**Background**

A rental firm hires out inspection equipment for tunnels, pipe galleries and mines. It needs a caged coaxial inspection drone that flies indoors without satellite positioning, maps its surroundings and films walls and roofs. Hirers change weekly, and the drones are carried by the cage, bumped and repaired between jobs.

**Goals**

- Carry 1 kg of the hirer's equipment.
- Hover for at least 15 minutes without it.
- Film from straight up to straight down, with light that follows the camera.
- Survive a 1 m/s bump into a wall from any side, without payload, and fly on.
- Let a gloved hand change the battery without tools. Blades and camera unit must come off with the cage in place.
- Let the pilot cut rotor power within 0.2 s, even if the flight computer hangs.

**Constraints**

- 100 drones a year.
- Pass upright through a 600 mm round opening; height at most 450 mm, for the transport case.
- Mass at most 3 kg without payload.
- Battery supply of 21.6 V nominal; at most 1,200 W drawn.
- Payload mount to ISO 1222: 1/4-20 UNC thread with a locating pin 14 mm from it.
- Take the firm's lidar: 65 x 65 x 60 mm, 265 g, four M3 threads on 48 x 36 mm in its base.
- Take its 19 x 19 mm camera module, with two M2 threads 12 mm apart.
- Dust, metal particles and dripping water; no immersion, no explosive atmospheres.
- The maker is a small robotics firm with machining, printing and electronics benches. Its regular suppliers cover casting, sheet work, moulding, composites, forging, extrusion, heat treatment, coating and circuit boards.

---

**Lift through a 600 mm hole**

At the brief's limits I hover 4 kg, or 39 N. Ideal hover power falls as the rotor grows, so the opening sets the design. A 500 mm guard ring takes rotors of 228 mm radius, with a disc of 0.163 m². Ideal power is 39.2^1.5 / √(2 x 1.2 x 0.163) = 392 W. A 400 mm ring would leave about 178 mm of radius and ask 502 W. A 550 mm ring would leave only some 12 mm each side once the camera stands out in front. I take 500 mm.

The rotors turn at 4,500 rpm, 92 mm apart. I estimate 0.5 N m per motor in the empty hover and 0.7 N m with the payload. A 60 x 10 mm frameless outrunner rated at 0.72 N m drives each rotor directly, so there is no gearbox to wear. At the 1 N m peak I expect 56 N of lift.

Twelve 21700 cells, six in series and two parallel, give 21.6 V and 216 Wh. The empty hover takes about 600 W.

**Steering round a mast that stands still**

Fixed-pitch propellers with vanes in the wash would be simpler. Two vanes of 150 x 40 mm in 15 m/s of wash give about 0.5 x 1.2 x 15² x 0.012 x 0.8 = 1.3 N, or 0.16 N m at 120 mm. A payload sitting 16 mm off centre uses all of that. So both rotors get cyclic and collective pitch. Blade and grip pull an estimated 530 N on a hinge 14.2 mm from the axis, so a degree of flap gives 1.5 x 530 x 0.0142 x 0.0175 = 0.2 N m per rotor.

Concentric turning shafts would leave no way up the middle for wires, so the upper pod's supply and signals would have to go round by the cage. I use a fixed hollow mast of hardened 420 stainless, 11.97 mm outside and 10 mm inside, with the wires in it. Both stators sit back to back on one 6061 carrier at its middle. Each bell and hub runs on two 6801 bearings. A circlip takes the upper rotor's lift and the carrier's end takes the lower's.

The swashplates slide on the mast, moved by three servos each. An 8 mm horn through 22 degrees moves a link 3 mm. On a 14 mm pitch arm that is 12 degrees of blade. I allow 0.1 N m per blade, so three links ask 3 x 0.1 / 0.014 = 21 N. Three servos at 0.13 N m give 49 N.

Each grip turns on a 42CrMo4 spindle with two radial bearings and a thrust bearing. The spindle's eye hangs on a 2.5 mm hardened pin, so a rubber damper takes the flapping moment. The M2.5 end screw carries the whole pull: 530 / 3.39 mm² = 156 MPa. Tightening adds to that, so its strength class and its life over starts and stops have to be worked out. The blades are moulded in glass-filled PA6: 600 a year of one twisted section justify the moulds, and a broken blade is replaced by undoing one M3 bolt. The lower rotor turns the other way, so its blades need their own cavity. One dimple marks an upper blade, two a lower.

**A cage that shows its damage**

A full sphere of bars would guard every direction, but at 500 mm across it breaks the 450 mm height. I use a ring 135 mm high round both rotors, carried by four ribs that also brace the pods above and below.

Carbon laminate would be lighter. It can delaminate without showing, while aluminium dents where the hire desk can see it, so ribs and ring are 7075, but for two PA12 panels beside the camera. The ribs are cut from 9 mm plate and milled to an open channel, with cheeks 1.5 mm thick behind the ring and 0.8 mm over most of the rest. The channels of the front ribs carry the camera's leads. The ring's three closed quarters are 0.5 mm sheet, slotted while flat and then rolled, with bonded rims. Pins through the ribs join the rims into two hoops. Blade tips pass 10 mm from the ribs and 21.5 mm from the sheet.

The front quarter has a 163 mm gap for the camera, and two rails bridge it. Camera and eight lamps turn together on two bearings. The turning set weighs about 107 g, so 5 mm of imbalance asks 0.005 N m of a 0.03 N m motor. Screws stop it at 95 degrees, before it twists its leads off.

A kilogram at the camera would act 250 mm out: 2.5 N m, or more than six degrees of steady flap. The payload therefore screws into the crown, on the rotors' axis.

Covers, the electronics deck and the board bracket are sintered PA12. At 100 or 200 of each a year, their bosses, rails and ducts need no tooling, and shell walls are mostly 1.2 mm.

**Current, signals and the stop**

Supply wires run up the mast and leave it between the stators. The two 35 A speed controllers sit on aluminium plates in the middle body's wall, in the rotors' wash, and pull out on slack leads. Flight controller, mapping computer, radio and stop receiver share the upper pod with the lidar, and a fan cools them.

A switch on the power board feeds the motors only while a latched arming button and the run contacts of radio and stop receiver all conduct. A stop command, a dead radio or a broken wire opens that loop without the flight controller.

On a lost link the radio keeps its contact shut for 10 s, so that the drone can land. Alone, it would leave the pilot without a stop for 50 times the 0.2 s allowed. The stop receiver therefore listens on a band of its own, 868 MHz, and the pilot's stop button sends on both. If its own link is lost too, it opens the loop as soon as the flight controller's main program stops sending it a pulse.

**Building and repair**

The carrier goes on the mast first, then stators, bells and hubs. Each pod frame is built with its servos and swashplate on the bench and slid on from its end. Sleeves, blades, ribs, ring and camera bar follow, and the battery goes in last.

The battery tray slides up between keyed rails and mates its own plug. Two latches are pinched to release it, in pockets 20.4 mm wide. With the cage on, each blade comes off by its bolt, and the camera bar by eight screws once its leads are unplugged behind the two housing lids. Motors and upper servos need the cage off; its leads part at three plugs in the front ribs.

**Against the brief**

- Opening: met. The longest horizontal measure, from a lamp block's front corner to the rear of the ring, is 526 mm of 600.
- Height: met, 387 mm of 450.
- Mass: missed. I estimate 3.45 kg against 3 kg. Cage and battery must lose 0.45 kg plus what the camera bar's longer brackets will weigh: the hover needs only 600 / 4 = 150 Wh, and the split has to be worked out against landing reserve, bumps and peak current.
- Payload: 1 kg asks 0.7 of the rated 0.72 N m. Lift is 56 / 43.6 = 1.3 times the laden weight, which is thin for gusts. To be tested. Laden flights must wait for the lighter build, with 56 / 39.2 = 1.4 at best.
- Hover: 216 / 600 gives nearly 22 minutes on a full charge, by estimate; to be tested. With payload it is nearer 15.
- Power: 56 A x 21.6 V = 1,210 W at full thrust, 10 W over. The flight controller must therefore limit the battery's whole output to 1,200 W, by the power board's readings of current and voltage, which costs 0.3 N of lift. That limit isn't in the model yet: missed until it is programmed and tested.
- Supply voltage: met, 21.6 V.
- Camera: tilt and light met, 90 degrees each way on one axis. The view is missed: straight up or down, a gap rail passes 1.2 mm behind the lens's axis and covers part of the picture. The bar must move forward within the opening's spare 74 mm; how far has to be worked out against bumps.
- Bump: 0.5 x 3.45 x 1² = 1.7 J. I estimate 1.9 J at the camera bar's mounts, the weakest place, and 2.9 J at a rib. The first leaves only a tenth, so the mounts need a full calculation, as does the cage's spring towards blade tips 10 mm away. Then to be tested. A faster blow bends a rib for good.
- Battery by gloved hand: missed. It needs no tools, but a man's bare thumb is about 23 mm wide. The tray's 20.4 mm pockets must be widened, then grip and latch force tested.
- Blades and camera with the cage on: met. Between ribs, a blade needs 11.5 mm to leave its grip and has 21.5 mm; the bar draws off forward.
- Stop: 0.1 s expected over either link, even if the flight controller hangs; to be tested, as is the second link's reach in tunnels. With both links lost the pilot can't stop the rotors: the flight controller has 10 s to land, and the loop opens at once if it falls silent. A 10 s hold misses the 0.2 s, so the firm must still be asked how long the hold may be.
- Payload, lidar and camera mounts: met, to the given threads and spacings.
- Dust and drips: to be tested. Bearing shields, cover lips and the glued camera window are the only seals, and the fan draws outside air into the upper pod. The power and lamp boards, the tilt driver and the boards in the upper pod are therefore varnished, but for sockets, heat sink and barometer, which stay bare. Metal particles can reach the magnets by the bells' open vents, and bare sockets by the fan: both ways need screens, not yet designed.

Three more points stay open. The slots admit a finger, so the cage guards against walls, not hands. A yellow label on each of the ring's closed quarters tells hirers to keep their hands off until the rotors rest, and to release the arming button before they carry the drone. A label stops no finger, so the slots must become narrower; above and below, where the ring is open, only the label's rule guards hands. Four 9 mm ribs stand in the lidar's view; whether the firm's maps can bear that is a question for the firm. And at the servos' end of travel a stay link clears the pod frame by only about 0.4 mm, so the stay must sit further from the frame; until then that gap is checked on every build.

**Too heavy, with a rail in the picture**

The model that follows has neither the lighter cage and battery, the camera bar further forward nor the wider battery pockets. These hold up its release, as do the power limit and the firm's answer on the stop.

design.py (build123d, millimetres) builds the pieces and their assembly, and ends with product, the parts list, where each made piece names the folder of its shop programs. Its other words: bodies: what moves as one, the first standing still; joins: how the copies of a body hold; joints: a tree, each at 0 in the pose drawn; loops: pins that close a linkage; cables: drawn only; order: each copy with the way it comes from, and how far; show: about six seconds of the product at work; yearly: how many are made in a year; spec: the ratings, loads, sizes and flows of such a product; drives: what moves each axis; tools: tool points with their payload; balances: it walks, flies, swims or balances. Part 1 of 4:

FILE: design.py
"""Caged coaxial inspection drone: two three-blade rotors on a fixed mast, a lidar on top, a tilting camera and lamp bar in front."""

import math
from typing import NamedTuple

from build123d import *


# ---------------------------------------------------------------- fasteners and holes

TRIPOD = 6.35  # 1/4-20 UNC
PITCH = {2: 0.4, 2.5: 0.45, 3: 0.5, TRIPOD: 1.27}  # coarse
CLEAR = {2: 2.2, 2.5: 2.7, 3: 3.2}  # ISO 273, fine
PILOT, PILOT_CLEAR = 1.7, 2.4  # for a 2.2 tapping screw
INSERT_L = 4
LEAD_IN = 0.3
BONDED = 0.03  # the play of a seat that is held by retaining compound
CORNER = 1.6  # of milled inside corners
WALL = 1.2  # of all nylon shells
GAP = 0.2  # round a sintered piece
X, Y, Z = (1, 0, 0), (0, 1, 0), (0, 0, 1)
NX, NY, NZ = (-1, 0, 0), (0, -1, 0), (0, 0, -1)
ON_FLOOR = (Align.CENTER, Align.CENTER, Align.MIN)
HANGING = (Align.CENTER, Align.CENTER, Align.MAX)


class Bore(NamedTuple):
    """A hole: its mouth, the way out of it, diameter and depth. kind: plain, reamed, tapped (through) or blind (tapped). sink: a countersink's diameter."""

    at: tuple
    out: tuple
    d: float
    depth: float
    kind: str = "plain"
    sink: float = 0


def polar(r, angle, z=0):
    return r * math.cos(math.radians(angle)), r * math.sin(math.radians(angle)), z


def turn(angle):
    return Rot(0, 0, angle)


def spot(place, point=(0, 0, 0)):
    return tuple((place * Pos(point)).position)


def way(place, direction):
    return tuple(Vector(spot(place, direction)) - place.position)


def facing(at, out):
    return Location(Plane(origin=at, z_dir=out))


def core_of(hole):
    """Diameter and depth of a blind thread's tap drill."""
    return round((hole.d - PITCH[hole.d]) * 20) / 20, hole.depth + 3 * PITCH[hole.d]


def drill(*holes):
    for hole in holes:
        with Locations(facing(hole.at, hole.out)):
            Cylinder(hole.d / 2, hole.depth, align=HANGING, mode=Mode.SUBTRACT)
            if hole.kind == "blind":
                d, depth = core_of(hole)
                Cylinder(d / 2, depth, align=HANGING, mode=Mode.SUBTRACT)
            if hole.sink:
                Cone(hole.d / 2, hole.sink / 2, (hole.sink - hole.d) / 2, align=HANGING, mode=Mode.SUBTRACT)


def outline(rows):
    """A flat shape through corners (x, y) or (x, y, radius)."""
    with BuildSketch() as shape:
        Polygon(*[row[:2] for row in rows], align=None)
        for x, y, *radius in rows:
            if radius:
                fillet(shape.vertices().sort_by_distance((x, y, 0))[0], radius[0])
    return shape.sketch


def turned(rows, mode=Mode.ADD):
    """Revolves a section of (radius, z) corners about z."""
    revolve(Plane.XZ * outline(rows), Axis.Z, mode=mode)


def tube(outside, inside, z0, z1, mode=Mode.ADD):
    turned([(inside / 2, z0), (outside / 2, z0), (outside / 2, z1), (inside / 2, z1)], mode)


def block(x, y, z, mode=Mode.ADD, place=Location()):
    """A box between two values on each axis."""
    with Locations(place * Pos(sum(x) / 2, sum(y) / 2, sum(z) / 2)):
        Box(abs(x[1] - x[0]), abs(y[1] - y[0]), abs(z[1] - z[0]), mode=mode)


def boss(at, out, d, height, mode=Mode.ADD):
    """A cylinder that ends in a face at this point."""
    with Locations(facing(at, out)):
        Cylinder(d / 2, height, align=HANGING, mode=mode)


# ---------------------------------------------------------------- main sizes

RING_R, RING_Z0, RING_Z1 = 250, 117, 252
RING_MID = (RING_Z0 + RING_Z1) / 2
TOP = 387
MID, HALF = 179, 46  # the height midway between the rotors, and from there to each
POD_R, BODY_R = 60, 44.5
POD_IN = POD_R - WALL
ROTOR_R = 228
RIB_ANGLES = (45, 135, 225, 315)
THIRDS = (0, 120, 240)
BAR_Y, BAR_Z = -250, 184  # the camera's tilt axis

# ---------------------------------------------------------------- ribs and crown

RIB_T, RIB_DEPTH, RIB_ROUND, STRUT_ROUND = 9, 12, 1.5, 1
RIB_IN, RIB_END = RING_R - RIB_DEPTH, POD_R + GAP
CHANNEL_W, CHANNEL_BACK, STRUT_WEB = 7.4, 1.2, 1
CHANNEL_R, CHANNEL_BEND = 13.5, 38  # its least radius in the eyes, and in the window
CLEVIS_W, CLEVIS_END = 6, 71  # the channel narrows round the pods' lugs, so that the cheeks are thicker there
STRONG_Z = (RING_MID - 50, RING_MID + 50)  # and so it does behind the ring, where a bump bends the rib most
CROWN_H, CROWN_T, CROWN_NUT_T, CROWN_R, CROWN_SCREWS, CROWN_POST = 11, 2, 2.5, 26, (8.5, 21), 9
CROWN_IN, CROWN_Z, CROWN_BETWEEN = CROWN_POST / 2 + GAP, TOP - CROWN_T, CROWN_H - 2 * CROWN_T
CROWN_RECESSES = [(CROWN_Z, 1), (CROWN_Z - CROWN_BETWEEN, -1)]  # floor, and the side on which each is open
FOOT_H, FOOT_SLOT, FOOT_STEP = 11, 9, 0.8
RIB_BACK = [(CROWN_IN, TOP), (80, TOP, 90), (168, 350, 350), (RING_R, 287, 66), (RING_R, 86, 62), (168, 30, 350), (82, 0, 90), (RIB_END, 0)]
RIB_LOWER_EYE = [(RIB_END, FOOT_H), (81, FOOT_H, 80), (135, 27.5, 7), (RIB_END, 68.5)]
RIB_WINDOW = [(RIB_END, 80), (148, 33.5, 26), (RIB_IN, 90.3, 52), (RIB_IN, 281.5, 54), (192, 317.5, 250), (141.5, 350, 18), (RIB_END, 307)]
RIB_UPPER_EYE = [(RIB_END, 319), (129.5, 356.5, 6), (78, TOP - CROWN_H, 80), (CROWN_IN, TOP - CROWN_H)]
UPPER_LUG, LOWER_LUG, FOOT_LUG = (64.5, 313), (64.5, 74), (65.5, 6)  # cross screws: radius, height
RIM_W, RIM_T = 10, 1.5
SPLICE_D, SPLICE_R, SPLICE_FLAT, SPLICE_HALF, SPLICE_SCREWS = 5, 245, 1.8, 20, (8.5, 16.5)  # pins through the ribs join the rims into two hoops
SPLICE_Z = (RING_Z1 - RIM_T - SPLICE_FLAT, RING_Z0 + RIM_T + SPLICE_FLAT)
COVER_DEPTH, COVER_T, COVER_START, COVER_GAP = 3, 0.8, 92, 12  # strips that shut the leads into the front ribs; they come out by the gap between two
EDGE_GROMMET = (3, 10, 0.5)  # over the cheek that they pass there: depth, length and wall
RIB_PLUG, RIB_PLUG_FROM = (11.5, 7.2, 4.2), 23  # each lead parts at a plug in a strut's channel, so far from its root
RIB_LUG_HOLES = [Bore((r, z, RIB_T / 2), Z, CLEAR[2.5], RIB_T) for r, z in (UPPER_LUG, LOWER_LUG, FOOT_LUG)]
RIB_SPLICE_HOLES = [Bore((SPLICE_R, z, RIB_T / 2), Z, SPLICE_D, RIB_T, "reamed", SPLICE_D + LEAD_IN) for z in SPLICE_Z]
RIB_CROWN_HOLES = [Bore((r, CROWN_Z, 0), Y, CLEAR[2], CROWN_BETWEEN) for r in CROWN_SCREWS]
RIB_NODE_HOLES = [Bore((x - 15, z, 0), NX, 7, 15) for x, z in ((133, 360), (137, 24))]  # hollow the struts' nodes, from within the eyes' channels
# The payload's seat is the crown plate's top: a tripod socket, ISO 1222, with a hole for the locating pin on each arm
PAYLOAD_PIN_R, PAYLOAD_PIN_D, PAYLOAD_PIN_DEPTH = 14, 5, 5
RIB_PIN_HOLE = Bore((PAYLOAD_PIN_R, CROWN_Z, 0), Y, PAYLOAD_PIN_D + GAP, PAYLOAD_PIN_DEPTH - CROWN_T)
CROWN_PIN_HOLES = [Bore(polar(PAYLOAD_PIN_R, a, CROWN_T), Z, PAYLOAD_PIN_D, CROWN_T) for a in (0, 90, 180, 270)]
CROWN_HOLES = [polar(r, a)[:2] for a in (0, 90, 180, 270) for r in CROWN_SCREWS]
SINK = {2: 4.5}  # ISO 10642
CROWN_TOP_HOLES = [Bore((*at, CROWN_T), Z, CLEAR[2], CROWN_T, sink=SINK[2]) for at in CROWN_HOLES]
CROWN_NUT_HOLES = [Bore((*at, CROWN_NUT_T), Z, 2, CROWN_NUT_T, "tapped") for at in CROWN_HOLES]
CROWN_POST_TOP = CROWN_NUT_T + CROWN_BETWEEN + CROWN_T - 0.1  # the post comes through the plate to the seat
PAYLOAD_THREAD = Bore((0, 0, CROWN_POST_TOP), Z, TRIPOD, CROWN_POST_TOP, "tapped")
PAYLOAD_HOLE = Bore((0, 0, CROWN_T), Z, CROWN_POST + 0.1, CROWN_T)


def strut_line(rows, up, start):
    """A long line beside a strut's edge, so far above it."""
    (x0, z0), (x1, z1) = [row[:2] for row in rows]
    slope = (z1 - z0) / (x1 - x0)
    return [(x, z0 + slope * (x - x0) + up * math.hypot(1, slope)) for x in (start, RING_R)]


def channel(rows, radius):
    """What lies within these corners and leaves the rib its back."""
    with BuildSketch() as room:
        add(outline([(0, TOP), *RIB_BACK[1:-1], (0, 0)]))
        offset(amount=-CHANNEL_BACK)
        add(outline(rows), mode=Mode.INTERSECT)
        offset(amount=-radius)
        offset(amount=radius)
    return room.sketch


def window_channel(start):
    return channel(strut_line(RIB_LOWER_EYE[-2:], STRUT_WEB, start) + strut_line(RIB_UPPER_EYE[:2], -STRUT_WEB, start)[::-1], CHANNEL_BEND)


def wide_channels():
    """The window's channel above and below the rib's thick cheeks."""
    rooms = []
    for z, end in zip(STRONG_Z, (0, TOP)):
        with BuildSketch() as room:
            add(window_channel(CLEVIS_END))
            add(outline([(0, z), (RING_R, z), (RING_R, end), (0, end)]), mode=Mode.INTERSECT)
            fillet(room.vertices().filter_by_position(Axis.Y, z - GAP, z + GAP), CHANNEL_R)
        rooms.append(room.sketch)
    return rooms


def eye_channels():
    crown = CROWN_R + 2
    return [channel(strut_line(RIB_UPPER_EYE[:2], GAP, crown) + [(crown, 2 * TOP)], CHANNEL_R),
        channel([(CLEVIS_END, -TOP), *strut_line(RIB_LOWER_EYE[-2:], -GAP, CLEVIS_END)[::-1]], CHANNEL_R)]


def rib_recesses():
    """The seats of both crown plates, and a step on the foot's root; each ends in the cutter's radius."""
    steps = [(0, CROWN_R + CORNER, floor, side) for floor, side in CROWN_RECESSES] + [(POD_R - 5, CLEVIS_END, FOOT_H - FOOT_STEP, 1)]
    return [outline([(start, floor), (end, floor, CORNER), (end, floor + side * 5), (start, floor + side * 5)]) for start, end, floor, side in steps]


def make_rib():
    """Lies flat: x is the radius, y the height."""
    with BuildPart() as rib:
        extrude(outline(RIB_BACK + RIB_LOWER_EYE + RIB_WINDOW + RIB_UPPER_EYE), RIB_T / 2, both=True)
        for rows, radius in ((RIB_BACK, RIB_ROUND), (RIB_LOWER_EYE, STRUT_ROUND), (RIB_UPPER_EYE, STRUT_ROUND)):
            line = outline(rows).wire()
            rims = [edge for edge in rib.edges() if abs(edge.center().Z) > RIB_T / 2 - 0.01]
            fillet([edge for edge in rims if line.distance_to(((edge @ 0.5).X, (edge @ 0.5).Y, 0)) < 0.01], radius)
        extrude(window_channel(CROWN_R), CLEVIS_W / 2, both=True, mode=Mode.SUBTRACT)
        for room in (*wide_channels(), *eye_channels()):
            extrude(room, CHANNEL_W / 2, both=True, mode=Mode.SUBTRACT)
        block((POD_R, POD_R + FOOT_SLOT), (-1, FOOT_H + 1), (-CLEVIS_W / 2, CLEVIS_W / 2), Mode.SUBTRACT)
        for recess in rib_recesses():
            extrude(Pos(0, 0, -RIB_T) * recess, 2 * RIB_T, dir=Z, mode=Mode.SUBTRACT)
        drill(*RIB_LUG_HOLES, *RIB_SPLICE_HOLES, *RIB_CROWN_HOLES, RIB_PIN_HOLE, *RIB_NODE_HOLES)
    return rib.part


def make_lead_cover(start, end):
    """A U that lies flush in the mouth of the window's channel, between two heights; it is narrower between the thick cheeks."""
    window, (low, high) = outline(RIB_WINDOW), (STRONG_Z[0] - 7, STRONG_Z[1] + 7)
    floor, legs = offset(window, COVER_T), offset(window, COVER_DEPTH)
    with BuildPart() as cover:
        for width, z0, z1 in ((CLEVIS_W, low, high), (CHANNEL_W, 0, low), (CHANNEL_W, high, TOP)):
            with BuildPart():
                extrude(legs - window, width / 2 - 0.05, both=True)
                extrude(legs - floor, width / 2 - 0.05 - COVER_T, both=True, mode=Mode.SUBTRACT)
                block((COVER_START, RING_R), (z0, z1), (-RIB_T, RIB_T), Mode.INTERSECT)
        block((0, RING_R), (start, end), (-RIB_T, RIB_T), Mode.INTERSECT)
    return cover.part


def make_upper_lead_cover():
    return make_lead_cover(BAR_Z + COVER_GAP / 2, TOP)


def make_lower_lead_cover():
    return make_lead_cover(0, BAR_Z - COVER_GAP / 2)


SPLICE_HOLES = [Bore((0, SPLICE_FLAT, side * z), Y, 2, SPLICE_FLAT + SPLICE_D / 2, "tapped") for side in (-1, 1) for z in SPLICE_SCREWS]
SPLICE_FIT = SPLICE_D - 0.04


def make_splice_pin():
    """Along z, with its flat toward +y."""
    with BuildPart() as pin:
        Cylinder(SPLICE_FIT / 2, 2 * SPLICE_HALF)
        chamfer(pin.edges().filter_by(GeomType.CIRCLE), LEAD_IN)
        block((-SPLICE_D, SPLICE_D), (SPLICE_FLAT, SPLICE_D), (-SPLICE_HALF, SPLICE_HALF), Mode.SUBTRACT)
        drill(*SPLICE_HOLES)
    return pin.part


def crown_cross():
    with BuildSketch() as cross:
        RectangleRounded(2 * CROWN_R, RIB_T, 2)
        RectangleRounded(RIB_T, 2 * CROWN_R, 2)
        fillet(cross.vertices().sort_by_distance((0, 0, 0))[:4], 4)
    return cross.sketch


def make_crown_plate():
    with BuildPart() as plate:
        extrude(crown_cross(), CROWN_T)
        drill(*CROWN_TOP_HOLES, *CROWN_PIN_HOLES, PAYLOAD_HOLE)
    return plate.part


def make_crown_nut_plate():
    with BuildPart() as plate:
        extrude(crown_cross(), CROWN_NUT_T)
        boss(PAYLOAD_THREAD.at, Z, CROWN_POST, CROWN_POST_TOP)
        drill(*CROWN_NUT_HOLES, PAYLOAD_THREAD)
    return plate.part


# ---------------------------------------------------------------- guard ring

RING_IN = RING_R - WALL
RIM_R, FRAME_R = RING_IN - RIM_W, 240  # the inner edges of the gap rails, and of the front panels' end walls
RIM_SEATS = [(RING_Z1 - RIM_T, 1), (RING_Z0 + RIM_T, -1)]  # height, and the way that each faces
GUARD_T, RIM_TAB, RIM_TABS = 0.5, 8, (9, 27, 45, 63, 81)  # a rim's tabs lie flush in notches of the wall, and both are bonded with polyurethane
LEDGE_W, LEDGE_CLEAR, PEG_D, PEG_R = 1.8, 5.5, 2, 245.5  # a rail is bonded on a ledge, which ends so many degrees from the ribs, and over pegs
RAIL_PEGS = (8, 23.5, 66.5, 82)
SLOT_W, SLOT_H, SLOT_R, SLOT_PITCH, SLOTS = 14.5, 48, 4, 6.4, 13
SLOT_Z = (RING_MID - 34, RING_MID + 34)
SLOT_ANGLES = [45 + (k - SLOTS // 2) * SLOT_PITCH for k in range(SLOTS)]
OPENING, END_WALL = 81.5, 2  # half the front gap
HOUSING_R, HOUSING_TOP, HOUSING_BASE, HOUSING_ROOM = 264, 26, 37, 28  # its face's radius, and half heights
HOUSING_SIDE = (-62, -64)  # where its far side leaves the ring and meets its face
HOUSING_ANGLE, HOUSING_BLEND = -66, 4
HOUSING_AT = turn(HOUSING_ANGLE) * Pos(FRAME_R, 0, BAR_Z) * Rot(0, -90, 0) * turn(90)  # the hatch behind it: z points to the mast, x along the ring
HATCH, LID, LID_SCREW = (26, 48), (29, 66), 29
MOUNT_X, MOUNT_Y, MOUNT_REAR, MOUNT_Z, MOUNT_D = 78, 4.5, 18, 22, 7  # each bracket of the camera bar sits on two pads with two screws each; from the bar's axis
MOUNT_SPOTS = [(y, side * MOUNT_Z) for y in (MOUNT_Y, MOUNT_REAR) for side in (-1, 1)]
MOUNT_ROOT, END_FLANGE = 3.5, (3, 8)  # the pads reach so far into the housing; a flange backs the end wall from rail to rail
DUCT, DUCT_END, PLUG_SLOT = (6, 8), 4, (6, 14)  # the leads' and their plugs' way into the housing, so many degrees from the rib, and on to the camera bar


def ring_arc(rows, start, span, mode=Mode.ADD):
    revolve(turn(start) * (Plane.XZ * outline(rows)), Axis.Z, span, mode=mode)


def ring_band(r, z, start, end, mode=Mode.ADD):
    """A part of a ring between two radii, two heights and two angles."""
    ring_arc([(r[0], z[0]), (r[1], z[0]), (r[1], z[1]), (r[0], z[1])], start, end - start, mode)


def rim_seats(start, end, pegs):
    for z, side in RIM_SEATS:
        under = sorted((z - side * WALL, z))
        ring_band((RING_IN - LEDGE_W, RING_R - 0.5), under, start, end)
        for a in pegs:
            block((PEG_R - PEG_D, RING_IN), (-PEG_D, PEG_D), under, place=turn(a))
            boss(polar(PEG_R, a, z + side * RIM_T), (0, 0, side), PEG_D, RIM_T)


def panel_end(angle):
    """Ends the wall on the cheek of the rib at this angle."""
    block((RIM_R, RING_R + 5), (-RIB_T / 2, RIB_T / 2), (RING_Z0 - 1, RING_Z1 + 1), Mode.SUBTRACT, turn(angle))


def ring_slots(angles):
    """The slots' rooms, square to the wall."""
    with BuildPart(mode=Mode.PRIVATE) as slots:
        with BuildSketch(*[Plane(polar(RING_R, a, z), x_dir=polar(1, a + 90), z_dir=polar(1, a)) for a in angles for z in SLOT_Z]):
            RectangleRounded(SLOT_W, SLOT_H, SLOT_R)
        extrude(amount=3, both=True)
    return slots.part


def make_guard_panel():
    with BuildPart() as panel:
        ring_band((RING_R - GUARD_T, RING_R), (RING_Z0, RING_Z1), 0, 90)
        for a in RIM_TABS:
            for z, side in RIM_SEATS:
                block((RIM_R, RING_R + 1), (-RIM_TAB / 2 - GAP, RIM_TAB / 2 + GAP), sorted((z, z + side * RIM_T)), Mode.SUBTRACT, turn(a))
        panel_end(0)
        panel_end(90)
        add(ring_slots(SLOT_ANGLES), mode=Mode.SUBTRACT)
    return panel.part


LABEL_T, LABEL_HALF, LABEL_SPAN = 0.2, 8, (55, 80)  # between the rows of slots, and away from the ring's widest places


def make_warning_label():
    with BuildPart() as label:
        ring_band((RING_R, RING_R + LABEL_T), (RING_MID - LABEL_HALF, RING_MID + LABEL_HALF), *LABEL_SPAN)
    return label.part


def rim_shape(wall, tabs=()):
    """A quarter of the hoop within a wall, from one rib to the next."""
    with BuildSketch() as rim:
        Circle(RING_R - wall)
        for a in tabs:
            with PolarLocations(RING_R - wall, 1, a):
                Rectangle(2 * wall, RIM_TAB)
        Circle(RING_R - wall - RIM_W, mode=Mode.SUBTRACT)
        with Locations((RIB_T / 2 + 0.1, RIB_T / 2 + 0.1)):
            Rectangle(RING_R, RING_R, align=(Align.MIN, Align.MIN), mode=Mode.INTERSECT)
    return rim.sketch


RIM_HOLES = [Bore((*at, RIM_T), Z, CLEAR[2], RIM_T, sink=SINK[2]) for s in SPLICE_SCREWS for at in ((SPLICE_R, s), (s, SPLICE_R))]
RAIL_HOLES = RIM_HOLES + [Bore(polar(PEG_R, a, RIM_T), Z, PEG_D + GAP, RIM_T) for a in RAIL_PEGS]


def make_guard_rim():
    with BuildPart() as rim:
        extrude(rim_shape(GUARD_T, RIM_TABS), RIM_T)
        drill(*RIM_HOLES)
    return rim.part


def make_gap_rail():
    """The rim of both front panels, which bridges the gap between them."""
    with BuildPart() as rail:
        extrude(rim_shape(WALL), RIM_T)
        drill(*RAIL_HOLES)
    return rail.part


def housing(inset):
    """The raised housing beside the camera, or with an inset the room in it."""
    foot, face, lean = RING_R - 2 * inset - 1, HOUSING_R - inset, (HOUSING_BASE - HOUSING_TOP) / (HOUSING_R - RING_R)
    top, base = HOUSING_TOP - inset / 2, HOUSING_ROOM if inset else HOUSING_BASE + lean
    a, b = (Vector(polar(r, angle - inset / 4)) for r, angle in zip((RING_R, HOUSING_R), HOUSING_SIDE))
    near, far, x = a + (a - b), b + (b - a), OPENING + END_WALL if inset else OPENING
    with BuildPart() as hump:
        ring_arc([(foot, BAR_Z - base), (face, BAR_Z - top, 3), (face, BAR_Z + top, 3), (foot, BAR_Z + base)], -74, 16)
        extrude(outline([(x, near.Y), (x, far.Y), (far.X, far.Y), (near.X, near.Y)]), TOP, mode=Mode.INTERSECT)
        if not inset:
            side = hump.faces().filter_by(GeomType.PLANE).sort_by(Axis.X)[-1]
            fillet([e for e in side.edges() if math.hypot((e @ 0.5).X, (e @ 0.5).Y) > RING_R], 2.5)
    return hump.part


def make_right_panel():
    start, end = -74, RIB_ANGLES[3] - 360
    with BuildPart() as panel:
        ring_band((FRAME_R, RING_R), (RING_Z0 + RIM_T, RING_Z1 - RIM_T), start, end)
        block((OPENING, OPENING + END_WALL), (-RING_R, 0), (RING_Z0, RING_Z1), Mode.INTERSECT)
        ring_band((RING_IN, RING_R), (RING_Z0, RING_Z1), start, end)
        with BuildPart():
            ring_band((FRAME_R, FRAME_R + END_FLANGE[0]), (RING_Z0 + RIM_T, RING_Z1 - RIM_T), start, end)
            block((OPENING, OPENING + END_FLANGE[1]), (-RING_R, 0), (RING_Z0, RING_Z1), Mode.INTERSECT)
        rim_seats(start, end - LEDGE_CLEAR, [end - a for a in RAIL_PEGS[:2]])
        block((-LID[0] / 2, LID[0] / 2), (-LID[1] / 2, LID[1] / 2), (FRAME_R - RING_R + 1, 0), place=HOUSING_AT)  # the hatch's frame
        ring_band((RING_IN - DUCT[0] - WALL, RING_R - 0.5), (BAR_Z - DUCT[1] / 2 - WALL, BAR_Z + DUCT[1] / 2 + WALL), HOUSING_SIDE[0] - 1, end - DUCT_END)
        block((-LID[0] / 2 - GAP, LID[0] / 2 + GAP), (-LID[1] / 2 - GAP, LID[1] / 2 + GAP), (0, WALL), Mode.SUBTRACT, HOUSING_AT)  # the lid's seat
        block((0, OPENING), (-HOUSING_R, 0), (0, TOP), Mode.SUBTRACT)
        add(housing(0))
        fillet([edge for edge in panel.edges(Select.NEW) if abs(math.hypot((edge @ 0.5).X, (edge @ 0.5).Y) - RING_R) < 0.01 and (edge @ 0.5).X > OPENING + 1], HOUSING_BLEND)
        add(housing(WALL), mode=Mode.SUBTRACT)
        block((-HATCH[0] / 2, HATCH[0] / 2), (-HATCH[1] / 2, HATCH[1] / 2), (FRAME_R - RING_R - 1, 2), Mode.SUBTRACT, HOUSING_AT)
        ring_band((RING_IN - DUCT[0], RING_IN), (BAR_Z - DUCT[1] / 2, BAR_Z + DUCT[1] / 2), HOUSING_SIDE[1], end - DUCT_END, Mode.SUBTRACT)
        panel_end(end)
        add(ring_slots([end - a for a in SLOT_ANGLES[:2]]), mode=Mode.SUBTRACT)
        with BuildSketch(Plane.YZ.offset(MOUNT_X)):
            with Locations(*[(BAR_Y + (MOUNT_Y + MOUNT_REAR) / 2, BAR_Z + z) for z in (-MOUNT_Z, MOUNT_Z)]):
                SlotCenterToCenter(MOUNT_REAR - MOUNT_Y, MOUNT_D)
        extrude(amount=OPENING + MOUNT_ROOT - MOUNT_X)
        drill(*[Bore((MOUNT_X, BAR_Y + y, BAR_Z + z), NX, 3.5, INSERT_L + 1.6) for y, z in MOUNT_SPOTS])
        with BuildSketch(Plane((OPENING, BAR_Y + MOUNT_Y, BAR_Z), x_dir=Y, z_dir=X)):
            RectangleRounded(*PLUG_SLOT, 1)
        extrude(amount=END_WALL + 0.5, mode=Mode.SUBTRACT)
        drill(*[Bore(spot(HOUSING_AT, (0, y, 0)), way(HOUSING_AT, Z), PILOT, 7) for y in (-LID_SCREW, LID_SCREW)])
    return panel.part


def make_left_panel():
    with BuildPart() as panel:
        add(mirror(make_right_panel(), Plane.YZ, mode=Mode.PRIVATE))
    return panel.part


SMALL_BOARD, SMALL_BOARD_SCREW, SMALL_BOARD_UP, BOARD_T = (23, 44), 18, 4, 1.6  # lamp board and tilt driver


def make_housing_lid():
    with BuildPart() as lid:
        with BuildSketch():
            RectangleRounded(*LID, 3)
        extrude(amount=WALL)
        for side in (-1, 1):
            boss((0, side * SMALL_BOARD_SCREW, -SMALL_BOARD_UP), NZ, 5, SMALL_BOARD_UP)
            drill(Bore((0, side * SMALL_BOARD_SCREW, -SMALL_BOARD_UP), NZ, PILOT, SMALL_BOARD_UP + WALL), Bore((0, side * LID_SCREW, WALL), Z, PILOT_CLEAR, WALL))
    return lid.part


# ---------------------------------------------------------------- pods and middle body
# Pieces of a rotor head have their z from the rotor's plane toward its pod; the lower head is the upper one turned over.

FRAME_Z, FRAME_T = 35, 3
FRAME_TOP = FRAME_Z + FRAME_T
POST_T, POST_IN, POST_OUT, POST_SCREW_R = 5.8, 51.5, 58.2, 54.5
COVER_SEAT, COVER_MOUTH = FRAME_Z - 2, 64
COVER_BUSH = (3.5, CLEAR[2.5], FRAME_Z - COVER_SEAT)  # takes the post screw's clamping force off the nylon
BOWL, LOWER_CAP = (19, 32.5), (23, 36)  # face and seam
LIP = (POD_IN - GAP - 1.2, POD_IN - GAP, 2)  # inner and outer radius, height
UPPER_SLEEVE_Z, LOWER_SLEEVE_Z = (MID + HALF + BOWL[1], 307), (FOOT_H, MID - HALF - LOWER_CAP[1])
UPPER_SLEEVE_SCREWS = (273, 297.5)
LOWER_SLEEVE_SCREWS = (27.5,)
LUG_HALF, LUG_TIP = 2.8, 3
UPPER_POST_Z, LOWER_POST_Z = (MID + HALF + FRAME_TOP, UPPER_LUG[1] + LUG_HALF), (3, MID - HALF - FRAME_TOP)
UPPER_LEAD_Z, LOWER_LEAD_Z, LEAD_HOLE, POST_HOLE = 307, 79.5, 3.2, 3  # where the camera's leads leave the pods
POD_HATCH = (37, 106)  # in the back of the upper pod: where it starts, and its span
HATCH_TONGUE = 23.5  # half the strip of the cap that comes off with the hatch, so that the cap slides past the dome
HATCH_RIB = [(-7, 334.5), (10, 332.5), (30, 323), (44, 319.5), (49.5, 312), (49.5, 305), (53.5, 293), (POD_R, 293)]  # (y, z) of a rib under each edge of that strip
BUTTON_Z, BUTTON_D, BUTTON_PAD = 30, 8, 1  # arming switch, at the back of the lower pod and well below the rotors
FAN, FAN_T, FAN_HOLES, FAN_AT = 25, 10, 20, facing((0, 42, 302), Y)  # on the computer's heat sink
CAP_FRONT = [(-60, 307), (-60, 313), (-58, 319.5), (-55, 322.4), (-52.5, 323.7), (-50.3, 324.4), (-48, 325), (-45.5, 325.4)]  # (y, z)
CAP_REAR = [(60, 307), (60, 313), (58, 320), (51, 325.5), (39, 329), (28, 335.5), (17, 340), (2, 338.6)]
CAP_SEAT = UPPER_POST_Z[1] + 2.2
LIDAR_AT = Pos(0, -22, 332) * Rot(15, 0, 0)  # the dome's flange
LIDAR_FLANGE = 52
BODY_SEAM, BODY_TOP, BODY_MOUTH = 20, 32, 61
BODY_TABS, BODY_SCREWS, BODY_SCREW_Z = (135, 315), (-7, 7), 15
CARRIER_FLANGE, SPOKE_SCREW_R, SPOKE_T = (43, 3), 18.5, 2
BAY_HALF, BAY_R, BAY_SHELF = 6, 30, 0.8  # the leads' slack lies between two shelves, which keep it off the magnet rings
ESC, ESC_R = (5, 16, 30), 36.5  # speed controller: thickness, width, height, and the radius of its inner face
ESC_SOCKETS, ESC_PITCH = (8, 11.6), 4  # its bullet sockets reach so far into the bay, and are so high
COOLER, COOLER_T, COOLER_SCREW, COOLER_R = (27, 34), 1.5, 11, ESC_R + ESC[0]  # it sits on a plate in the rotors' wash, and comes out with it


def pod_cover(face, seam):
    """The rounded cover on a pod's rotor side, open round the swashplate."""
    round_r = seam - face - 0.5
    turned([(COVER_MOUTH / 2, face), (POD_R, face, round_r), (POD_R, seam), (POD_IN, seam), (POD_IN, face + WALL, round_r - WALL), (COVER_MOUTH / 2, face + WALL)])
    turned([(POD_IN + GAP, seam - 2.5), (POD_IN + GAP, seam), (LIP[1], seam), (LIP[1], seam + LIP[2]), (LIP[0], seam + LIP[2]), (LIP[0], seam - 0.5)])
    for a in RIB_ANGLES:
        block((POD_R - 10, POD_IN), (-5, 5), (FRAME_Z - 3, FRAME_TOP + 1), Mode.SUBTRACT, turn(a))
        block((POST_SCREW_R - 4, POD_IN - GAP), (-4, 4), (COVER_SEAT - 5, FRAME_Z), place=turn(a))
        drill(Bore(polar(POST_SCREW_R, a, face), NZ, 5.2, COVER_SEAT - face), Bore(polar(POST_SCREW_R, a, FRAME_Z), Z, COVER_BUSH[0] + GAP, 3))


def make_cover_bush():
    with BuildPart() as bush:
        tube(*COVER_BUSH[:2], 0, COVER_BUSH[2])
    return bush.part


def make_upper_bowl():
    with BuildPart() as bowl:
        pod_cover(*BOWL)
    return bowl.part


def make_lower_cap():
    with BuildPart() as cap:
        pod_cover(*LOWER_CAP)
    return cap.part


def pod_sleeve(z0, z1, screws):
    tube(2 * POD_R, 2 * POD_IN, z0, z1)
    for a in RIB_ANGLES:  # a channel for each post
        block((POD_IN - 2.5, POD_IN + 0.5), (-POST_T / 2 - WALL, POST_T / 2 + WALL), (z0 + 6, z1 - 6), place=turn(a))
        block((POST_IN, POST_OUT), (-POST_T / 2 - GAP, POST_T / 2 + GAP), (z0, z1), Mode.SUBTRACT, turn(a))
        drill(*[Bore(polar(POD_R, a, z), polar(1, a), CLEAR[2], 3, sink=SINK[2]) for z in screws])


def make_upper_sleeve():
    (z0, z1), (start, span) = UPPER_SLEEVE_Z, POD_HATCH
    with BuildPart() as sleeve:
        pod_sleeve(z0, z1, UPPER_SLEEVE_SCREWS)
        ring_arc([(POST_IN, z0), (POD_R + 1, z0), (POD_R + 1, z1), (POST_IN, z1)], start, span, Mode.SUBTRACT)
        for edge, side in ((start, -1), (start + span, 1)):  # a tongue behind each edge of the hatch
            ring_arc([(LIP[0], z0 + 6), (LIP[1], z0 + 6), (LIP[1], z1 - 6), (LIP[0], z1 - 6)], edge - 3, 6)
            ring_arc([(LIP[0], z0 + 6), (POD_IN + 0.5, z0 + 6), (POD_IN + 0.5, z1 - 6), (LIP[0], z1 - 6)], edge + side * 1.5 - 1.5, 3)
        drill(*[Bore(polar(POD_R + 1, a, UPPER_LEAD_Z), polar(1, a), LEAD_HOLE, 4) for a in RIB_ANGLES[2:]])
    return sleeve.part


def make_pod_hatch():
    (z0, z1), (start, span) = (UPPER_SLEEVE_Z[0] + GAP, UPPER_SLEEVE_Z[1]), POD_HATCH
    fan = FAN_AT * Pos(0, 0, FAN_T + GAP)
    with BuildPart() as hatch:
        ring_band((POD_IN, POD_R), (z0, z1 - GAP), start + 0.3, start + span - 0.3)
        for a in RIB_ANGLES[:2]:  # a pad on each rear post
            block((POST_OUT, POD_IN + 0.5), (-POST_T / 2, POST_T / 2), (z0 + 6, z1 - 6), place=turn(a))
            drill(*[Bore(polar(POD_R, a, z), polar(1, a), CLEAR[2], 3, sink=SINK[2]) for z in UPPER_SLEEVE_SCREWS])
        with BuildPart():  # the cap's rear strip, and a collar that leads outside air to the fan
            add(cap_shell())
            tube(2 * POD_R, 2 * LIP[0], z1 - LIP[2], z1)
            block((GAP - HATCH_TONGUE, HATCH_TONGUE - GAP), (LIDAR_AT.position.Y, POD_R + 1), (z0, TOP), Mode.INTERSECT)
        with BuildPart():
            add(cap_body(WALL / 2))
            tube(2 * POD_IN + WALL, POD_IN, z0, z1)
            ribs = [Plane.YZ.offset(side * (HATCH_TONGUE - WALL)) * outline([*HATCH_RIB, (POD_R, TOP), (HATCH_RIB[0][0], TOP)]) for side in (-1, 1)]
            extrude(ribs[0] + ribs[1], WALL / 2, both=True, mode=Mode.INTERSECT)
        with BuildPart():
            boss(spot(fan), NY, FAN + WALL, POD_R)
            tube(2 * POD_IN + WALL, POD_IN, z0, z1 + 9, Mode.INTERSECT)
        with BuildPart(mode=Mode.SUBTRACT):
            boss(spot(fan), NY, FAN - WALL, POD_R)
            tube(2 * POD_IN, POD_IN, z0, z1 + 9, Mode.INTERSECT)
        with BuildSketch(Plane(fan)):  # the inlet
            for k in range(-2, 3):
                with Locations((4.2 * k, 0)):
                    SlotOverall(2 * math.sqrt((FAN / 2 - 1.5) ** 2 - (4.2 * k) ** 2), 3, rotation=90)
        extrude(amount=POD_R, mode=Mode.SUBTRACT)
        with BuildSketch(*[Plane(polar(POD_R, a, 290), x_dir=Z, z_dir=polar(1, a)) for side in (-1, 1) for a in range(90 + side * 20, 90 + side * 40, side * 5)]):
            with GridLocations(15, 1, 2, 1):  # the outlets
                SlotOverall(12.5, 3)
        extrude(amount=3, both=True, mode=Mode.SUBTRACT)
    return hatch.part


def make_lower_sleeve():
    with BuildPart() as sleeve:
        pod_sleeve(*LOWER_SLEEVE_Z, LOWER_SLEEVE_SCREWS)
        for a in RIB_ANGLES:
            block((POST_IN, POD_R + 1), (-POST_T / 2 - GAP, POST_T / 2 + GAP), (LOWER_LUG[1] - LUG_HALF - 1, LOWER_LUG[1] + LUG_HALF + 1), Mode.SUBTRACT, turn(a))
        drill(Bore(polar(POD_R + 1, 225, LOWER_LEAD_Z), polar(1, 225), LEAD_HOLE, 4))
        guide = pack_guide()
        add(guide)
        add(mirror(guide, Plane.YZ, mode=Mode.PRIVATE))
        block((-7, 7), (POD_IN - BUTTON_PAD, POD_IN), (BUTTON_Z - 7, BUTTON_Z + 7))
        drill(Bore((0, POD_R, BUTTON_Z), Y, BUTTON_D + GAP, 3))
        block((-3.5, 3.5), (POD_IN - 6, POD_IN + 0.3), (BUTTON_Z + 16, PACK_H))  # keeps the switch's lead off the sliding pack
        block((-2.5, 2.5), (POD_IN - 5, POD_IN - 1), (BUTTON_Z, PACK_H), Mode.SUBTRACT)
        for x, y in BOARD_PEGS:  # a flared eye for each peg of the board's bracket
            with BuildPart():
                with BuildSketch(Plane((x, y - 3, RAIL_Z))):
                    SlotCenterToCenter(6, 8, rotation=90)
                extrude(amount=4)
                Cylinder(POD_IN + 0.5, TOP, mode=Mode.INTERSECT)
            drill(Bore((x, y, RAIL_Z + 4), Z, BOARD_PEG_D + 2 * BOARD_FLOAT, 4, sink=7))
    return sleeve.part


def cap_line(row, inset):
    """Stations along the cap's front or rear line, at its points and midway between them."""
    points = [Vector(0, *point) for point in row]
    line = Edge.make_spline(points, tangents=[points[1] - points[0], points[-1] - points[-2]], parameters=list(range(len(row))), scale=False).geom_adaptor()
    return [Vector(line.Value(k / 2)) + Vector(line.DN(k / 2, 1)).normalized().cross(Vector(X)) * inset for k in range(2 * len(row) - 1)]


def cap_body(inset):
    """Lofts the upper cap through circles that lean further forward toward the dome."""
    spans = zip(cap_line(CAP_FRONT, inset), cap_line(CAP_REAR, -inset))
    return Solid.make_loft([Wire.make_circle((rear - front).length / 2, Plane((front + rear) / 2, x_dir=rear - front, z_dir=Vector(X).cross(rear - front)))
        for front, rear in spans])


def cap_shell():
    seam = UPPER_SLEEVE_Z[1]
    with BuildPart(mode=Mode.PRIVATE) as cap:
        add(cap_body(0))
        with BuildPart(mode=Mode.SUBTRACT):
            add(cap_body(WALL))
            tube(2 * POD_R, 2 * LIP[0], seam - 1, seam + 1.5, Mode.SUBTRACT)
            for a in RIB_ANGLES:
                boss(polar(POST_SCREW_R, a, UPPER_POST_Z[1]), NZ, 7, 15, Mode.SUBTRACT)
        tube(2 * LIP[1], 2 * LIP[0], seam - LIP[2], seam)
        drill(Bore((0, LIDAR_AT.position.Y, TOP), Z, LIDAR_FLANGE + 0.8, TOP - seam - 10))
    return cap.part


def make_upper_cap():
    seam = UPPER_SLEEVE_Z[1]
    with BuildPart() as cap:
        add(cap_shell())
        block((-HATCH_TONGUE, HATCH_TONGUE), (LIDAR_AT.position.Y, POD_R + 1), (seam - 3, TOP), Mode.SUBTRACT)
        for a in RIB_ANGLES:
            block((POST_IN - 1, POD_R + 1), (-POST_T / 2 - GAP, POST_T / 2 + GAP), (seam - 3, UPPER_POST_Z[1]), Mode.SUBTRACT, turn(a))
            drill(Bore(polar(POST_SCREW_R, a, CAP_SEAT + 10), Z, 4.4, 10), Bore(polar(POST_SCREW_R, a, CAP_SEAT), Z, CLEAR[2], 3))
    return cap.part


def make_middle_sleeve():
    """About the middle between the rotors."""
    inside, seat = BODY_R - WALL, CARRIER_FLANGE[1] / 2
    (y, z), (window_y, window_z) = [size / 2 + GAP for size in COOLER], [size / 2 + GAP for size in ESC[1:]]
    with BuildPart() as sleeve:
        tube(2 * BODY_R, 2 * inside, -BODY_SEAM, BODY_SEAM)
        for a in RIB_ANGLES:  # spokes to the stator carrier
            block((SPOKE_SCREW_R - 2.5, inside + 0.5), (-2.5, 2.5), (seat, seat + SPOKE_T), place=turn(a))
            block((SPOKE_SCREW_R + 2.5, inside + 0.5), (-0.75, 0.75), (seat, BAY_HALF), place=turn(a))
            drill(Bore(polar(SPOKE_SCREW_R, a, seat + SPOKE_T), Z, CLEAR[2] + GAP, SPOKE_T))
        for side in (-1, 1):
            tube(2 * BODY_R, 2 * BAY_R, side * BAY_HALF, side * (BAY_HALF + BAY_SHELF))
        for a in (0, 180):  # a sunk seat for each cooling plate
            block((COOLER_R - WALL, COOLER_R + 0.5), (-y - 0.8, y + 0.8), (-z - 0.6, z + 0.6), place=turn(a))
            for end in (-1, 1):
                block((COOLER_R, inside + 0.2), (-10.5, 10.5), (end * z, end * (z + 0.6)), place=turn(a))
                boss(spot(turn(a), (COOLER_R, end * COOLER_SCREW, 0)), polar(1, a), 5, 5.5)
                drill(Bore(spot(turn(a), (COOLER_R, end * COOLER_SCREW, 0)), polar(1, a), PILOT, 5.5))
            block((COOLER_R, POD_R), (-y, y), (-z, z), Mode.SUBTRACT, turn(a))
            block((ESC_R - GAP, POD_R), (-window_y, window_y), (-window_z, window_z), Mode.SUBTRACT, turn(a))
        drill(*[Bore(spot(p), way(p, Z), CLEAR[2] + GAP, 2) for p in body_screws()])
    return sleeve.part


COOLER_HOLES = [Bore((side * COOLER_SCREW, 0, COOLER_T), Z, PILOT_CLEAR, COOLER_T) for side in (-1, 1)]


def make_cooling_plate():
    with BuildPart() as plate:
        with BuildSketch():
            RectangleRounded(*COOLER, 1)
        extrude(amount=COOLER_T)
        drill(*COOLER_HOLES)
    return plate.part


def body_screws():
    return [facing(polar(BODY_R, a + b, side * BODY_SCREW_Z), polar(1, a + b)) for side in (1, -1) for a in BODY_TABS for b in BODY_SCREWS]


def make_middle_cap():
    inside = BODY_R - WALL - GAP
    with BuildPart() as cap:
        turned([(BODY_MOUTH / 2, BODY_TOP), (BODY_R, BODY_TOP, 11.5), (BODY_R, BODY_SEAM), (inside, BODY_SEAM), (inside, BODY_SEAM - 2), (inside - 1.2, BODY_SEAM - 2),
            (inside - 1.2, BODY_SEAM + 0.5), (inside, BODY_SEAM + 1.2), (inside, BODY_TOP - WALL, 9.5), (BODY_MOUTH / 2, BODY_TOP - WALL)])
        for a in BODY_TABS:
            ring_arc([(inside - 4.5, BODY_SCREW_Z - 3), (inside - 0.1, BODY_SCREW_Z - 3), (inside - 0.1, BODY_SEAM - 1), (inside - 4.5, BODY_SEAM - 1)], a - 11, 22)
        drill(*[Bore(spot(p), way(p, Z), PILOT, 8) for p in body_screws() if p.position.Z > 0])
    return cap.part


# The ribs' feet stand proud of the tray. A skid plate in its underside spreads a stone's blow, and a foam pad lies under the cells
TRAY_Z, SKID_T, PAD_T = 0.8, 0.5, 2
TRAY_FLOOR = TRAY_Z + SKID_T + WALL
PACK_Z = TRAY_FLOOR + PAD_T
OVERTRAVEL = 1  # sleeve, posts and socket let the tray rise so far past its place, so that the latches click in
PLUG_Y, PLUG_Z, HOLDER = -40.9, (16.5, 24), (20, 10)  # the XT60 plug, and the pillar that holds it
BOARD_PEGS, BOARD_PEG_D, BOARD_FLOAT = [(side * 11, -51.5) for side in (-1, 1)], 4, 0.4  # the socket floats so far, while a funnel draws it over the plug
CELL_D, CELL_PITCH, PACK_H = 21.8, 21.5, 72  # 21700 cells in shrink wrap
CELLS = [((k - (n - 1) / 2) * CELL_PITCH, -3 + row * CELL_PITCH * math.sin(math.radians(60))) for row, n in enumerate((5, 4, 3)) for k in range(n)]  # set back against the camera's weight; a degree of cyclic trims the rest


def pack_shape(play=0):
    with BuildSketch() as pack:
        with Locations(*CELLS):
            Circle(CELL_D / 2 + play)
        Polygon(*[CELLS[k] for k in (0, 4, 11, 9)], align=None)
    return pack.sketch


# The pack slides up between two rails; only the right way round does it pass the latches' shelves. Thumb and finger go into the two
# pockets in its underside, pinch the latches free and draw it out
PACK_BOARD = (22, 6, 62)  # the protection board on the pack's front: half its width, thickness, height
PACK_FRONT = CELLS[0][1] - CELL_D / 2 - PACK_BOARD[1]
TONGUE_X, TONGUE_Y, FUNNEL, RAIL_Z, COLLAR_TOP = (53.9, 57.3), (-4.5, -1.5), 2, 15, 11
LATCH_Y, TOWER_X, LATCH_X, LATCH_TOP, LATCH_ROOT, RIDGE = (-30.5, -22), (14, 18.5), (23.5, 26.5), 48, 4, 2
SHELF_X, SHELF_Y, SHELF_Z, BARB = 27, (-28.2, -21), (21, 23), 1.4
FINGER_AT, FINGER_D = (38.7, -25.5), 20.4  # a pocket takes a gloved thumb, up to the shelf


def upright(rows, y0, y1, mode=Mode.ADD):
    """Extrudes (x, z) corners between two values of y."""
    extrude(Plane.XZ.offset(-y0) * outline(rows), y1 - y0, dir=Y, mode=mode)


def pack_guide():
    """The right-hand rail and shelf in the lower sleeve."""
    (y0, y1), (z0, z1), (front, back), floor = TONGUE_Y, SHELF_Z, SHELF_Y, TONGUE_X[1] + GAP
    with BuildPart(mode=Mode.PRIVATE) as guide:
        for y, side in ((y0 - GAP, -1), (y1 + GAP, 1)):
            rows = [(y + side * FUNNEL, RAIL_Z), (y + side * (FUNNEL + WALL), RAIL_Z), (y + side * WALL, RAIL_Z + 3 * FUNNEL), (y + side * WALL, PACK_H), (y, PACK_H),
                (y, RAIL_Z + 3 * FUNNEL)]
            extrude(Plane.YZ.offset(TONGUE_X[0] + 1.4) * outline(rows), POD_R, dir=X)
        upright([(POD_R, RAIL_Z), (POD_IN, RAIL_Z), (floor, RAIL_Z + 3 * FUNNEL), (floor, PACK_H), (POD_R, PACK_H)], y0 - 2 * GAP, y1 + 2 * GAP)
        shelf = [(SHELF_X, front), (32.8, front), (39.6, -35), (POD_R, -35), (POD_R, y0 - 1), (TONGUE_X[0] + 1.4, y0 - 1), (TONGUE_X[0] + 1.4, y0 - 3.5), (47, -17),
            (SHELF_X + 5, back), (SHELF_X, back)]
        extrude(Pos(0, 0, z0) * outline(shelf), z1 - z0, dir=Z)
        for y in (front, back - WALL):  # gussets
            upright([(SHELF_X + BARB + 1, z1), (POD_R, z1), (POD_R, z1 + 26)], y, y + WALL)
        Cylinder(POD_IN + 0.5, TOP, mode=Mode.INTERSECT)
    return guide.part


def pack_latch():
    """The tray's right-hand latch: an arm hangs from a tower, and ends in a ridge for the finger."""
    (t0, t1), (x0, x1), barb, under, tip = TOWER_X, LATCH_X, SHELF_X + BARB, LATCH_TOP - LATCH_ROOT, TRAY_Z + 1
    rows = [(t0, TRAY_Z), (t1, TRAY_Z), (t1, under, 1.5), (x0, under, 1.5), (x0, tip), (x1 + RIDGE, tip), (x1 + RIDGE, tip + 2), (x1, tip + 2.5), (x1, SHELF_Z[1]),
        (barb, SHELF_Z[1]), (barb, SHELF_Z[1] + 1), (x1, SHELF_Z[1] + 6), (x1, LATCH_TOP, 3.5), (t0, LATCH_TOP, 3.5)]
    with BuildPart(mode=Mode.PRIVATE) as latch:
        upright(rows, *LATCH_Y)
        block(TOWER_X, (LATCH_Y[1], PACK_FRONT - 0.3), (TRAY_Z, COLLAR_TOP))  # ties the tower to the collar
        upright([(HOLDER[0] / 2, TRAY_Z), (t0, TRAY_Z), (t0, SHELF_Z[1] + 5)], LATCH_Y[1] - 2, LATCH_Y[1])
    return latch.part


def skid_shape(play=0):
    """Under the cells, their protection board and its leads."""
    half = [(PACK_BOARD[0] - 3, CELLS[0][1]), (PACK_BOARD[0] - 3, PACK_FRONT, 2), (7, PACK_FRONT, 2), (7, PLUG_Y + 3, 3)]
    with BuildSketch() as shape:
        Polygon(*[CELLS[k] for k in (0, 4, 11, 9)], align=None)
        offset(amount=CELL_D / 2 - 1)
        add(outline([(-x, *rest) for x, *rest in half] + half[::-1]))
        if play:
            offset(amount=play)
    return shape.sketch


def make_skid_plate():
    with BuildPart() as plate:
        extrude(skid_shape(), SKID_T)
    return plate.part


def make_pack_pad():
    with BuildPart() as pad:
        extrude(pack_shape(), PAD_T)
    return pad.part

def make_battery_tray():
    rim, floor, lip, (half, _, _) = FOOT_H - OVERTRAVEL, TRAY_Z + WALL, FOOT_H + LIP[2], PACK_BOARD
    flare = [(FUNNEL, floor), (FUNNEL, RAIL_Z - OVERTRAVEL), (0, RAIL_Z - OVERTRAVEL + 3 * FUNNEL)]  # a tongue's root fills its rail's funnel
    tongue_root = [(TONGUE_Y[1] + y, z) for y, z in flare] + [(TONGUE_Y[0] - y, z) for y, z in flare[::-1]]
    with BuildPart() as tray:
        turned([(0, TRAY_Z), (POD_R, TRAY_Z, 2.5), (POD_R, rim), (LIP[1], rim), (LIP[1], lip - 1), (LIP[1] - 0.6, lip), (LIP[0], lip), (LIP[0], rim - 1),
            (POD_IN, rim - 2.5), (POD_IN, floor, 1.3), (0, floor)])
        extrude(Pos(0, 0, floor) * skid_shape(WALL), SKID_T)
        extrude(Pos(0, 0, floor) * pack_shape(WALL), COLLAR_TOP - floor)
        block((-half - WALL, half + WALL), (PACK_FRONT - WALL, CELLS[0][1]), (floor, COLLAR_TOP))
        extrude(Pos(0, 0, TRAY_FLOOR) * pack_shape(0.3), COLLAR_TOP, mode=Mode.SUBTRACT)
        block((-half - 0.3, half + 0.3), (PACK_FRONT - 0.3, CELLS[0][1]), (TRAY_FLOOR, TOP), Mode.SUBTRACT)
        block((-7, 7), (PACK_FRONT - 2, PACK_FRONT), (TRAY_FLOOR, 8.5), Mode.SUBTRACT)  # for the leads
        latch = pack_latch()
        for side in (-1, 1):  # the lower rotor's wash leaves by the pockets, past the cells
            x, y = FINGER_AT
            drill(Bore((side * x, y, floor), Z, FINGER_D, WALL))
            block((side * (LATCH_X[1] + 1), side * x), (y - FINGER_D / 2, y + FINGER_D / 2), (0, floor), Mode.SUBTRACT)
            block((side * TOWER_X[1], side * x), (LATCH_Y[0] - 0.5, LATCH_Y[1] + 0.5), (0, floor), Mode.SUBTRACT)
            add(latch if side > 0 else mirror(latch, Plane.YZ, mode=Mode.PRIVATE))
            x0, x1 = side * TONGUE_X[0], side * TONGUE_X[1]
            upright([(x0, floor), (x1, floor), (x1, PACK_H - 3 * FUNNEL), (x1 - side * FUNNEL, PACK_H), (x0, PACK_H)], *TONGUE_Y)
            extrude(Plane.YZ.offset(x0) * outline(tongue_root), abs(x1 - x0), dir=(side, 0, 0))
        with BuildPart() as pillar:  # under the pack's plug, which mates as the tray slides in
            block((-HOLDER[0] / 2, HOLDER[0] / 2), (PLUG_Y - 2, PLUG_Y - 2 + HOLDER[1]), (floor, PLUG_Z[1]))
            chamfer(pillar.edges().group_by(Axis.Z)[-1], 1)
            block((-8.1, 8.1), (PLUG_Y, PLUG_Y + 9), PLUG_Z, Mode.SUBTRACT)
            for side in (-1, 1):  # the leads' ways
                block((side * 1.2, side * 8.1), (PLUG_Y, PLUG_Y + 9), (TRAY_FLOOR, PLUG_Z[0]), Mode.SUBTRACT)
        for side in (-1, 1):  # gussets to the rim, and to the collar
            block((side * 8.4, side * 9.6), (0.3 - POD_IN, PACK_FRONT - 0.3), (floor, rim - 2))
        extrude(Pos(0, 0, TRAY_Z) * skid_shape(GAP), SKID_T, mode=Mode.SUBTRACT)
        for a in RIB_ANGLES:  # a flared notch for each post
            near, wide = POST_T / 2 + GAP, RIB_T / 2
            notch = [(near, LOWER_POST_Z[0] - OVERTRAVEL), (near, rim - 3), (wide, rim), (wide, lip + 1)]
            extrude(turn(a) * (Plane.YZ.offset(POST_IN - 1) * outline(notch + [(-y, z) for y, z in notch[::-1]])), 10, dir=polar(1, a), mode=Mode.SUBTRACT)
    return tray.part


# ---------------------------------------------------------------- blades

BLADE_BOLT_X, ROOT_W, ROOT_T, ROOT_END = 54, 11, 4.5, 63
DIMPLE_X, DIMPLE_D, DIMPLE_DEPTH = 61.4, 1.8, 0.5  # on the side that faces up: one tells an upper blade, two a lower
BLADE_ROWS = [(58, 9.5, 3.8, 0), (68, 15, 4.4, 5), (85, 24, 4, 13), (110, 31, 3.7, 14), (140, 31.5, 3.4, 12), (170, 27, 2.9, 10), (200, 19, 2.2, 8.5),
    (218, 12.5, 1.7, 7.5), (ROTOR_R, 7, 1.3, 7)]  # radius, chord, thickness, incidence
NOSE, TRAILING_EDGE, CAMBER = 0.35, 0.8, 0.03  # the share of the chord ahead of the pitch axis; blunt so that it fills


def blade_point(row, s, side=0):
    """A point on a blade's section at the share s of its chord: on top (1), on the mean line (0) or below (-1)."""
    r, chord, thick, incidence = row
    root = max(0, (BLADE_ROWS[2][0] - r) / (BLADE_ROWS[2][0] - BLADE_ROWS[0][0]))  # toward the root the section moves onto the axis
    y = (NOSE + (0.5 - NOSE) * root - s) * chord
    half = (thick - TRAILING_EDGE * 0.5) * 1.3 * math.sqrt(s) * (1 - s) + TRAILING_EDGE / 2 * math.sqrt(s)
    return Vector(r, y, y * math.tan(math.radians(incidence)) + 4 * CAMBER * chord * s * (1 - s) * min(1, incidence / 7) + side * half)


def plain_blade(dimples):
    """Its leading edge is toward +y."""
    steps = [1 - math.cos(k * math.pi / 16) for k in range(9)]
    with BuildPart(mode=Mode.PRIVATE) as blade:
        sections = []
        for row in BLADE_ROWS:
            points = [blade_point(row, s, 1) for s in steps[:0:-1]] + [blade_point(row, s, -1) for s in steps]
            sections.append(Wire([Edge.make_spline(points, parameters=list(range(len(points)))), Edge.make_line(points[-1], points[0])]))
        add(Solid.make_loft(sections))
        x, w = BLADE_BOLT_X - ROOT_W / 2, ROOT_W / 2
        with BuildPart() as root:
            extrude(outline([(x, -w, 3.5), (ROOT_END, -w, 2), (ROOT_END, w, 2), (x, w, 3.5)]), ROOT_T / 2, both=True)
            chamfer(root.edges().filter_by(lambda edge: abs(edge.center().Z) > 1), 0.4)  # leads it into the fork
        drill(Bore((BLADE_BOLT_X, 0, ROOT_T / 2), Z, 3.1, ROOT_T), *[Bore((DIMPLE_X, y, ROOT_T / 2), Z, DIMPLE_D, DIMPLE_DEPTH) for y in dimples])
    return blade.part


def make_upper_blade():
    with BuildPart() as blade:
        add(plain_blade([0]))
    return blade.part


def make_lower_blade():
    """It turns the other way; its head hangs upside down."""
    with BuildPart() as blade:
        add(mirror(plain_blade([-DIMPLE_D, DIMPLE_D]), Plane.XY, mode=Mode.PRIVATE))
    return blade.part


# ---------------------------------------------------------------- camera bar
# About the tilt axis, which is x; the camera looks toward -y.

BARREL_D, BARREL_HALF, BARREL_END = 40, 20.5, 2
WINDOW, BEZEL, BEZEL_DEPTH, WINDOW_Y, GLASS, GLASS_T = 15.5, 18.5, 0.5, -17.4, 12.6, 0.8
CAMERA, CAMERA_BACK, CAMERA_SCREW = 19, 10, 6  # a 19 mm camera module
BLOCK_END, BLOCK_AF, BLOCK_BACK, BLOCK_BORE, BLOCK_FLOOR = 60.5, 33, 14.5, 26, 56
BLOCK_SCREWS = [(-8, -14), (-8, 14)]  # y, z
POCKET, POCKET_R, POCKET_DEPTH, POCKET_X, SPLAY = 14, 1.2, 1.5, (32.8, 48.5), 8
EMITTER_D, EMITTER_T = 11.6, 1
TILT_BEARING, AXLE_BORE, AXLE_COLLAR = (8, 12, 3.5), 5, 9.2  # MR128
TILT_MOTOR, TILT_MOTOR_SCREW = (23, 16), 7.5
TILT, STOP_AT, STOP_R, STOP_HEAD = 90, 95, 8.5, 3.8  # screw heads in the left lamp block stop the bar before it twists its leads off
BRACKET_X, BRACKET_HALF, BRACKET_T, EAR_X, EAR_HALF, FLARE_X = (61, MOUNT_X), 15, 9, 75, 27, 69
SADDLE_W, SADDLE_T, SADDLE_HALF, SADDLE_SCREW, SADDLE_GAP = 5.5, 2.5, 12.5, 9.5, 0.3
SHIELD_R, SHIELD_HALF, SHIELD_SCREW = 22.2, 17, (72.4, 10.6)
AXLE_END = BRACKET_X[0] + SADDLE_W
# Two long screws behind the axis draw both lamp blocks together, across the barrel and its cap, which sits on a ledge: a bump bends the bar as one beam
TIE_R, TIE_ANGLE, TIE_EAR, TIE_EAR_T, CAP_LEDGE = 16.9, 50, 5.6, 4, 1.4
TIES = [polar(TIE_R, side * TIE_ANGLE)[:2] for side in (-1, 1)]  # y, z


def lamp_seats():
    """The floors of the four pockets: two facets, each lamp splayed outward."""
    return [Rot(tilt, 0, 0) * Pos(x, POCKET_DEPTH - BLOCK_AF / 2, 0) * turn(SPLAY) * Rot(90, 0, 0) for tilt in (-30, 30) for x in POCKET_X]


def block_section():
    """(y, z): three corners of a hexagon in front, round at the back."""
    corner, high = BLOCK_AF / math.sqrt(3), BLOCK_AF / 2
    with BuildSketch() as section:
        Polygon((-corner, 0), (-corner / 2, -high), (-3, -high), (5, -13), (5, 13), (-3, high), (-corner / 2, high), align=None)
        Circle(BLOCK_BACK)
        fillet(section.vertices().filter_by(lambda v: v.X > 0 and abs(v.Y) > 1), 6.5)
    return section.sketch
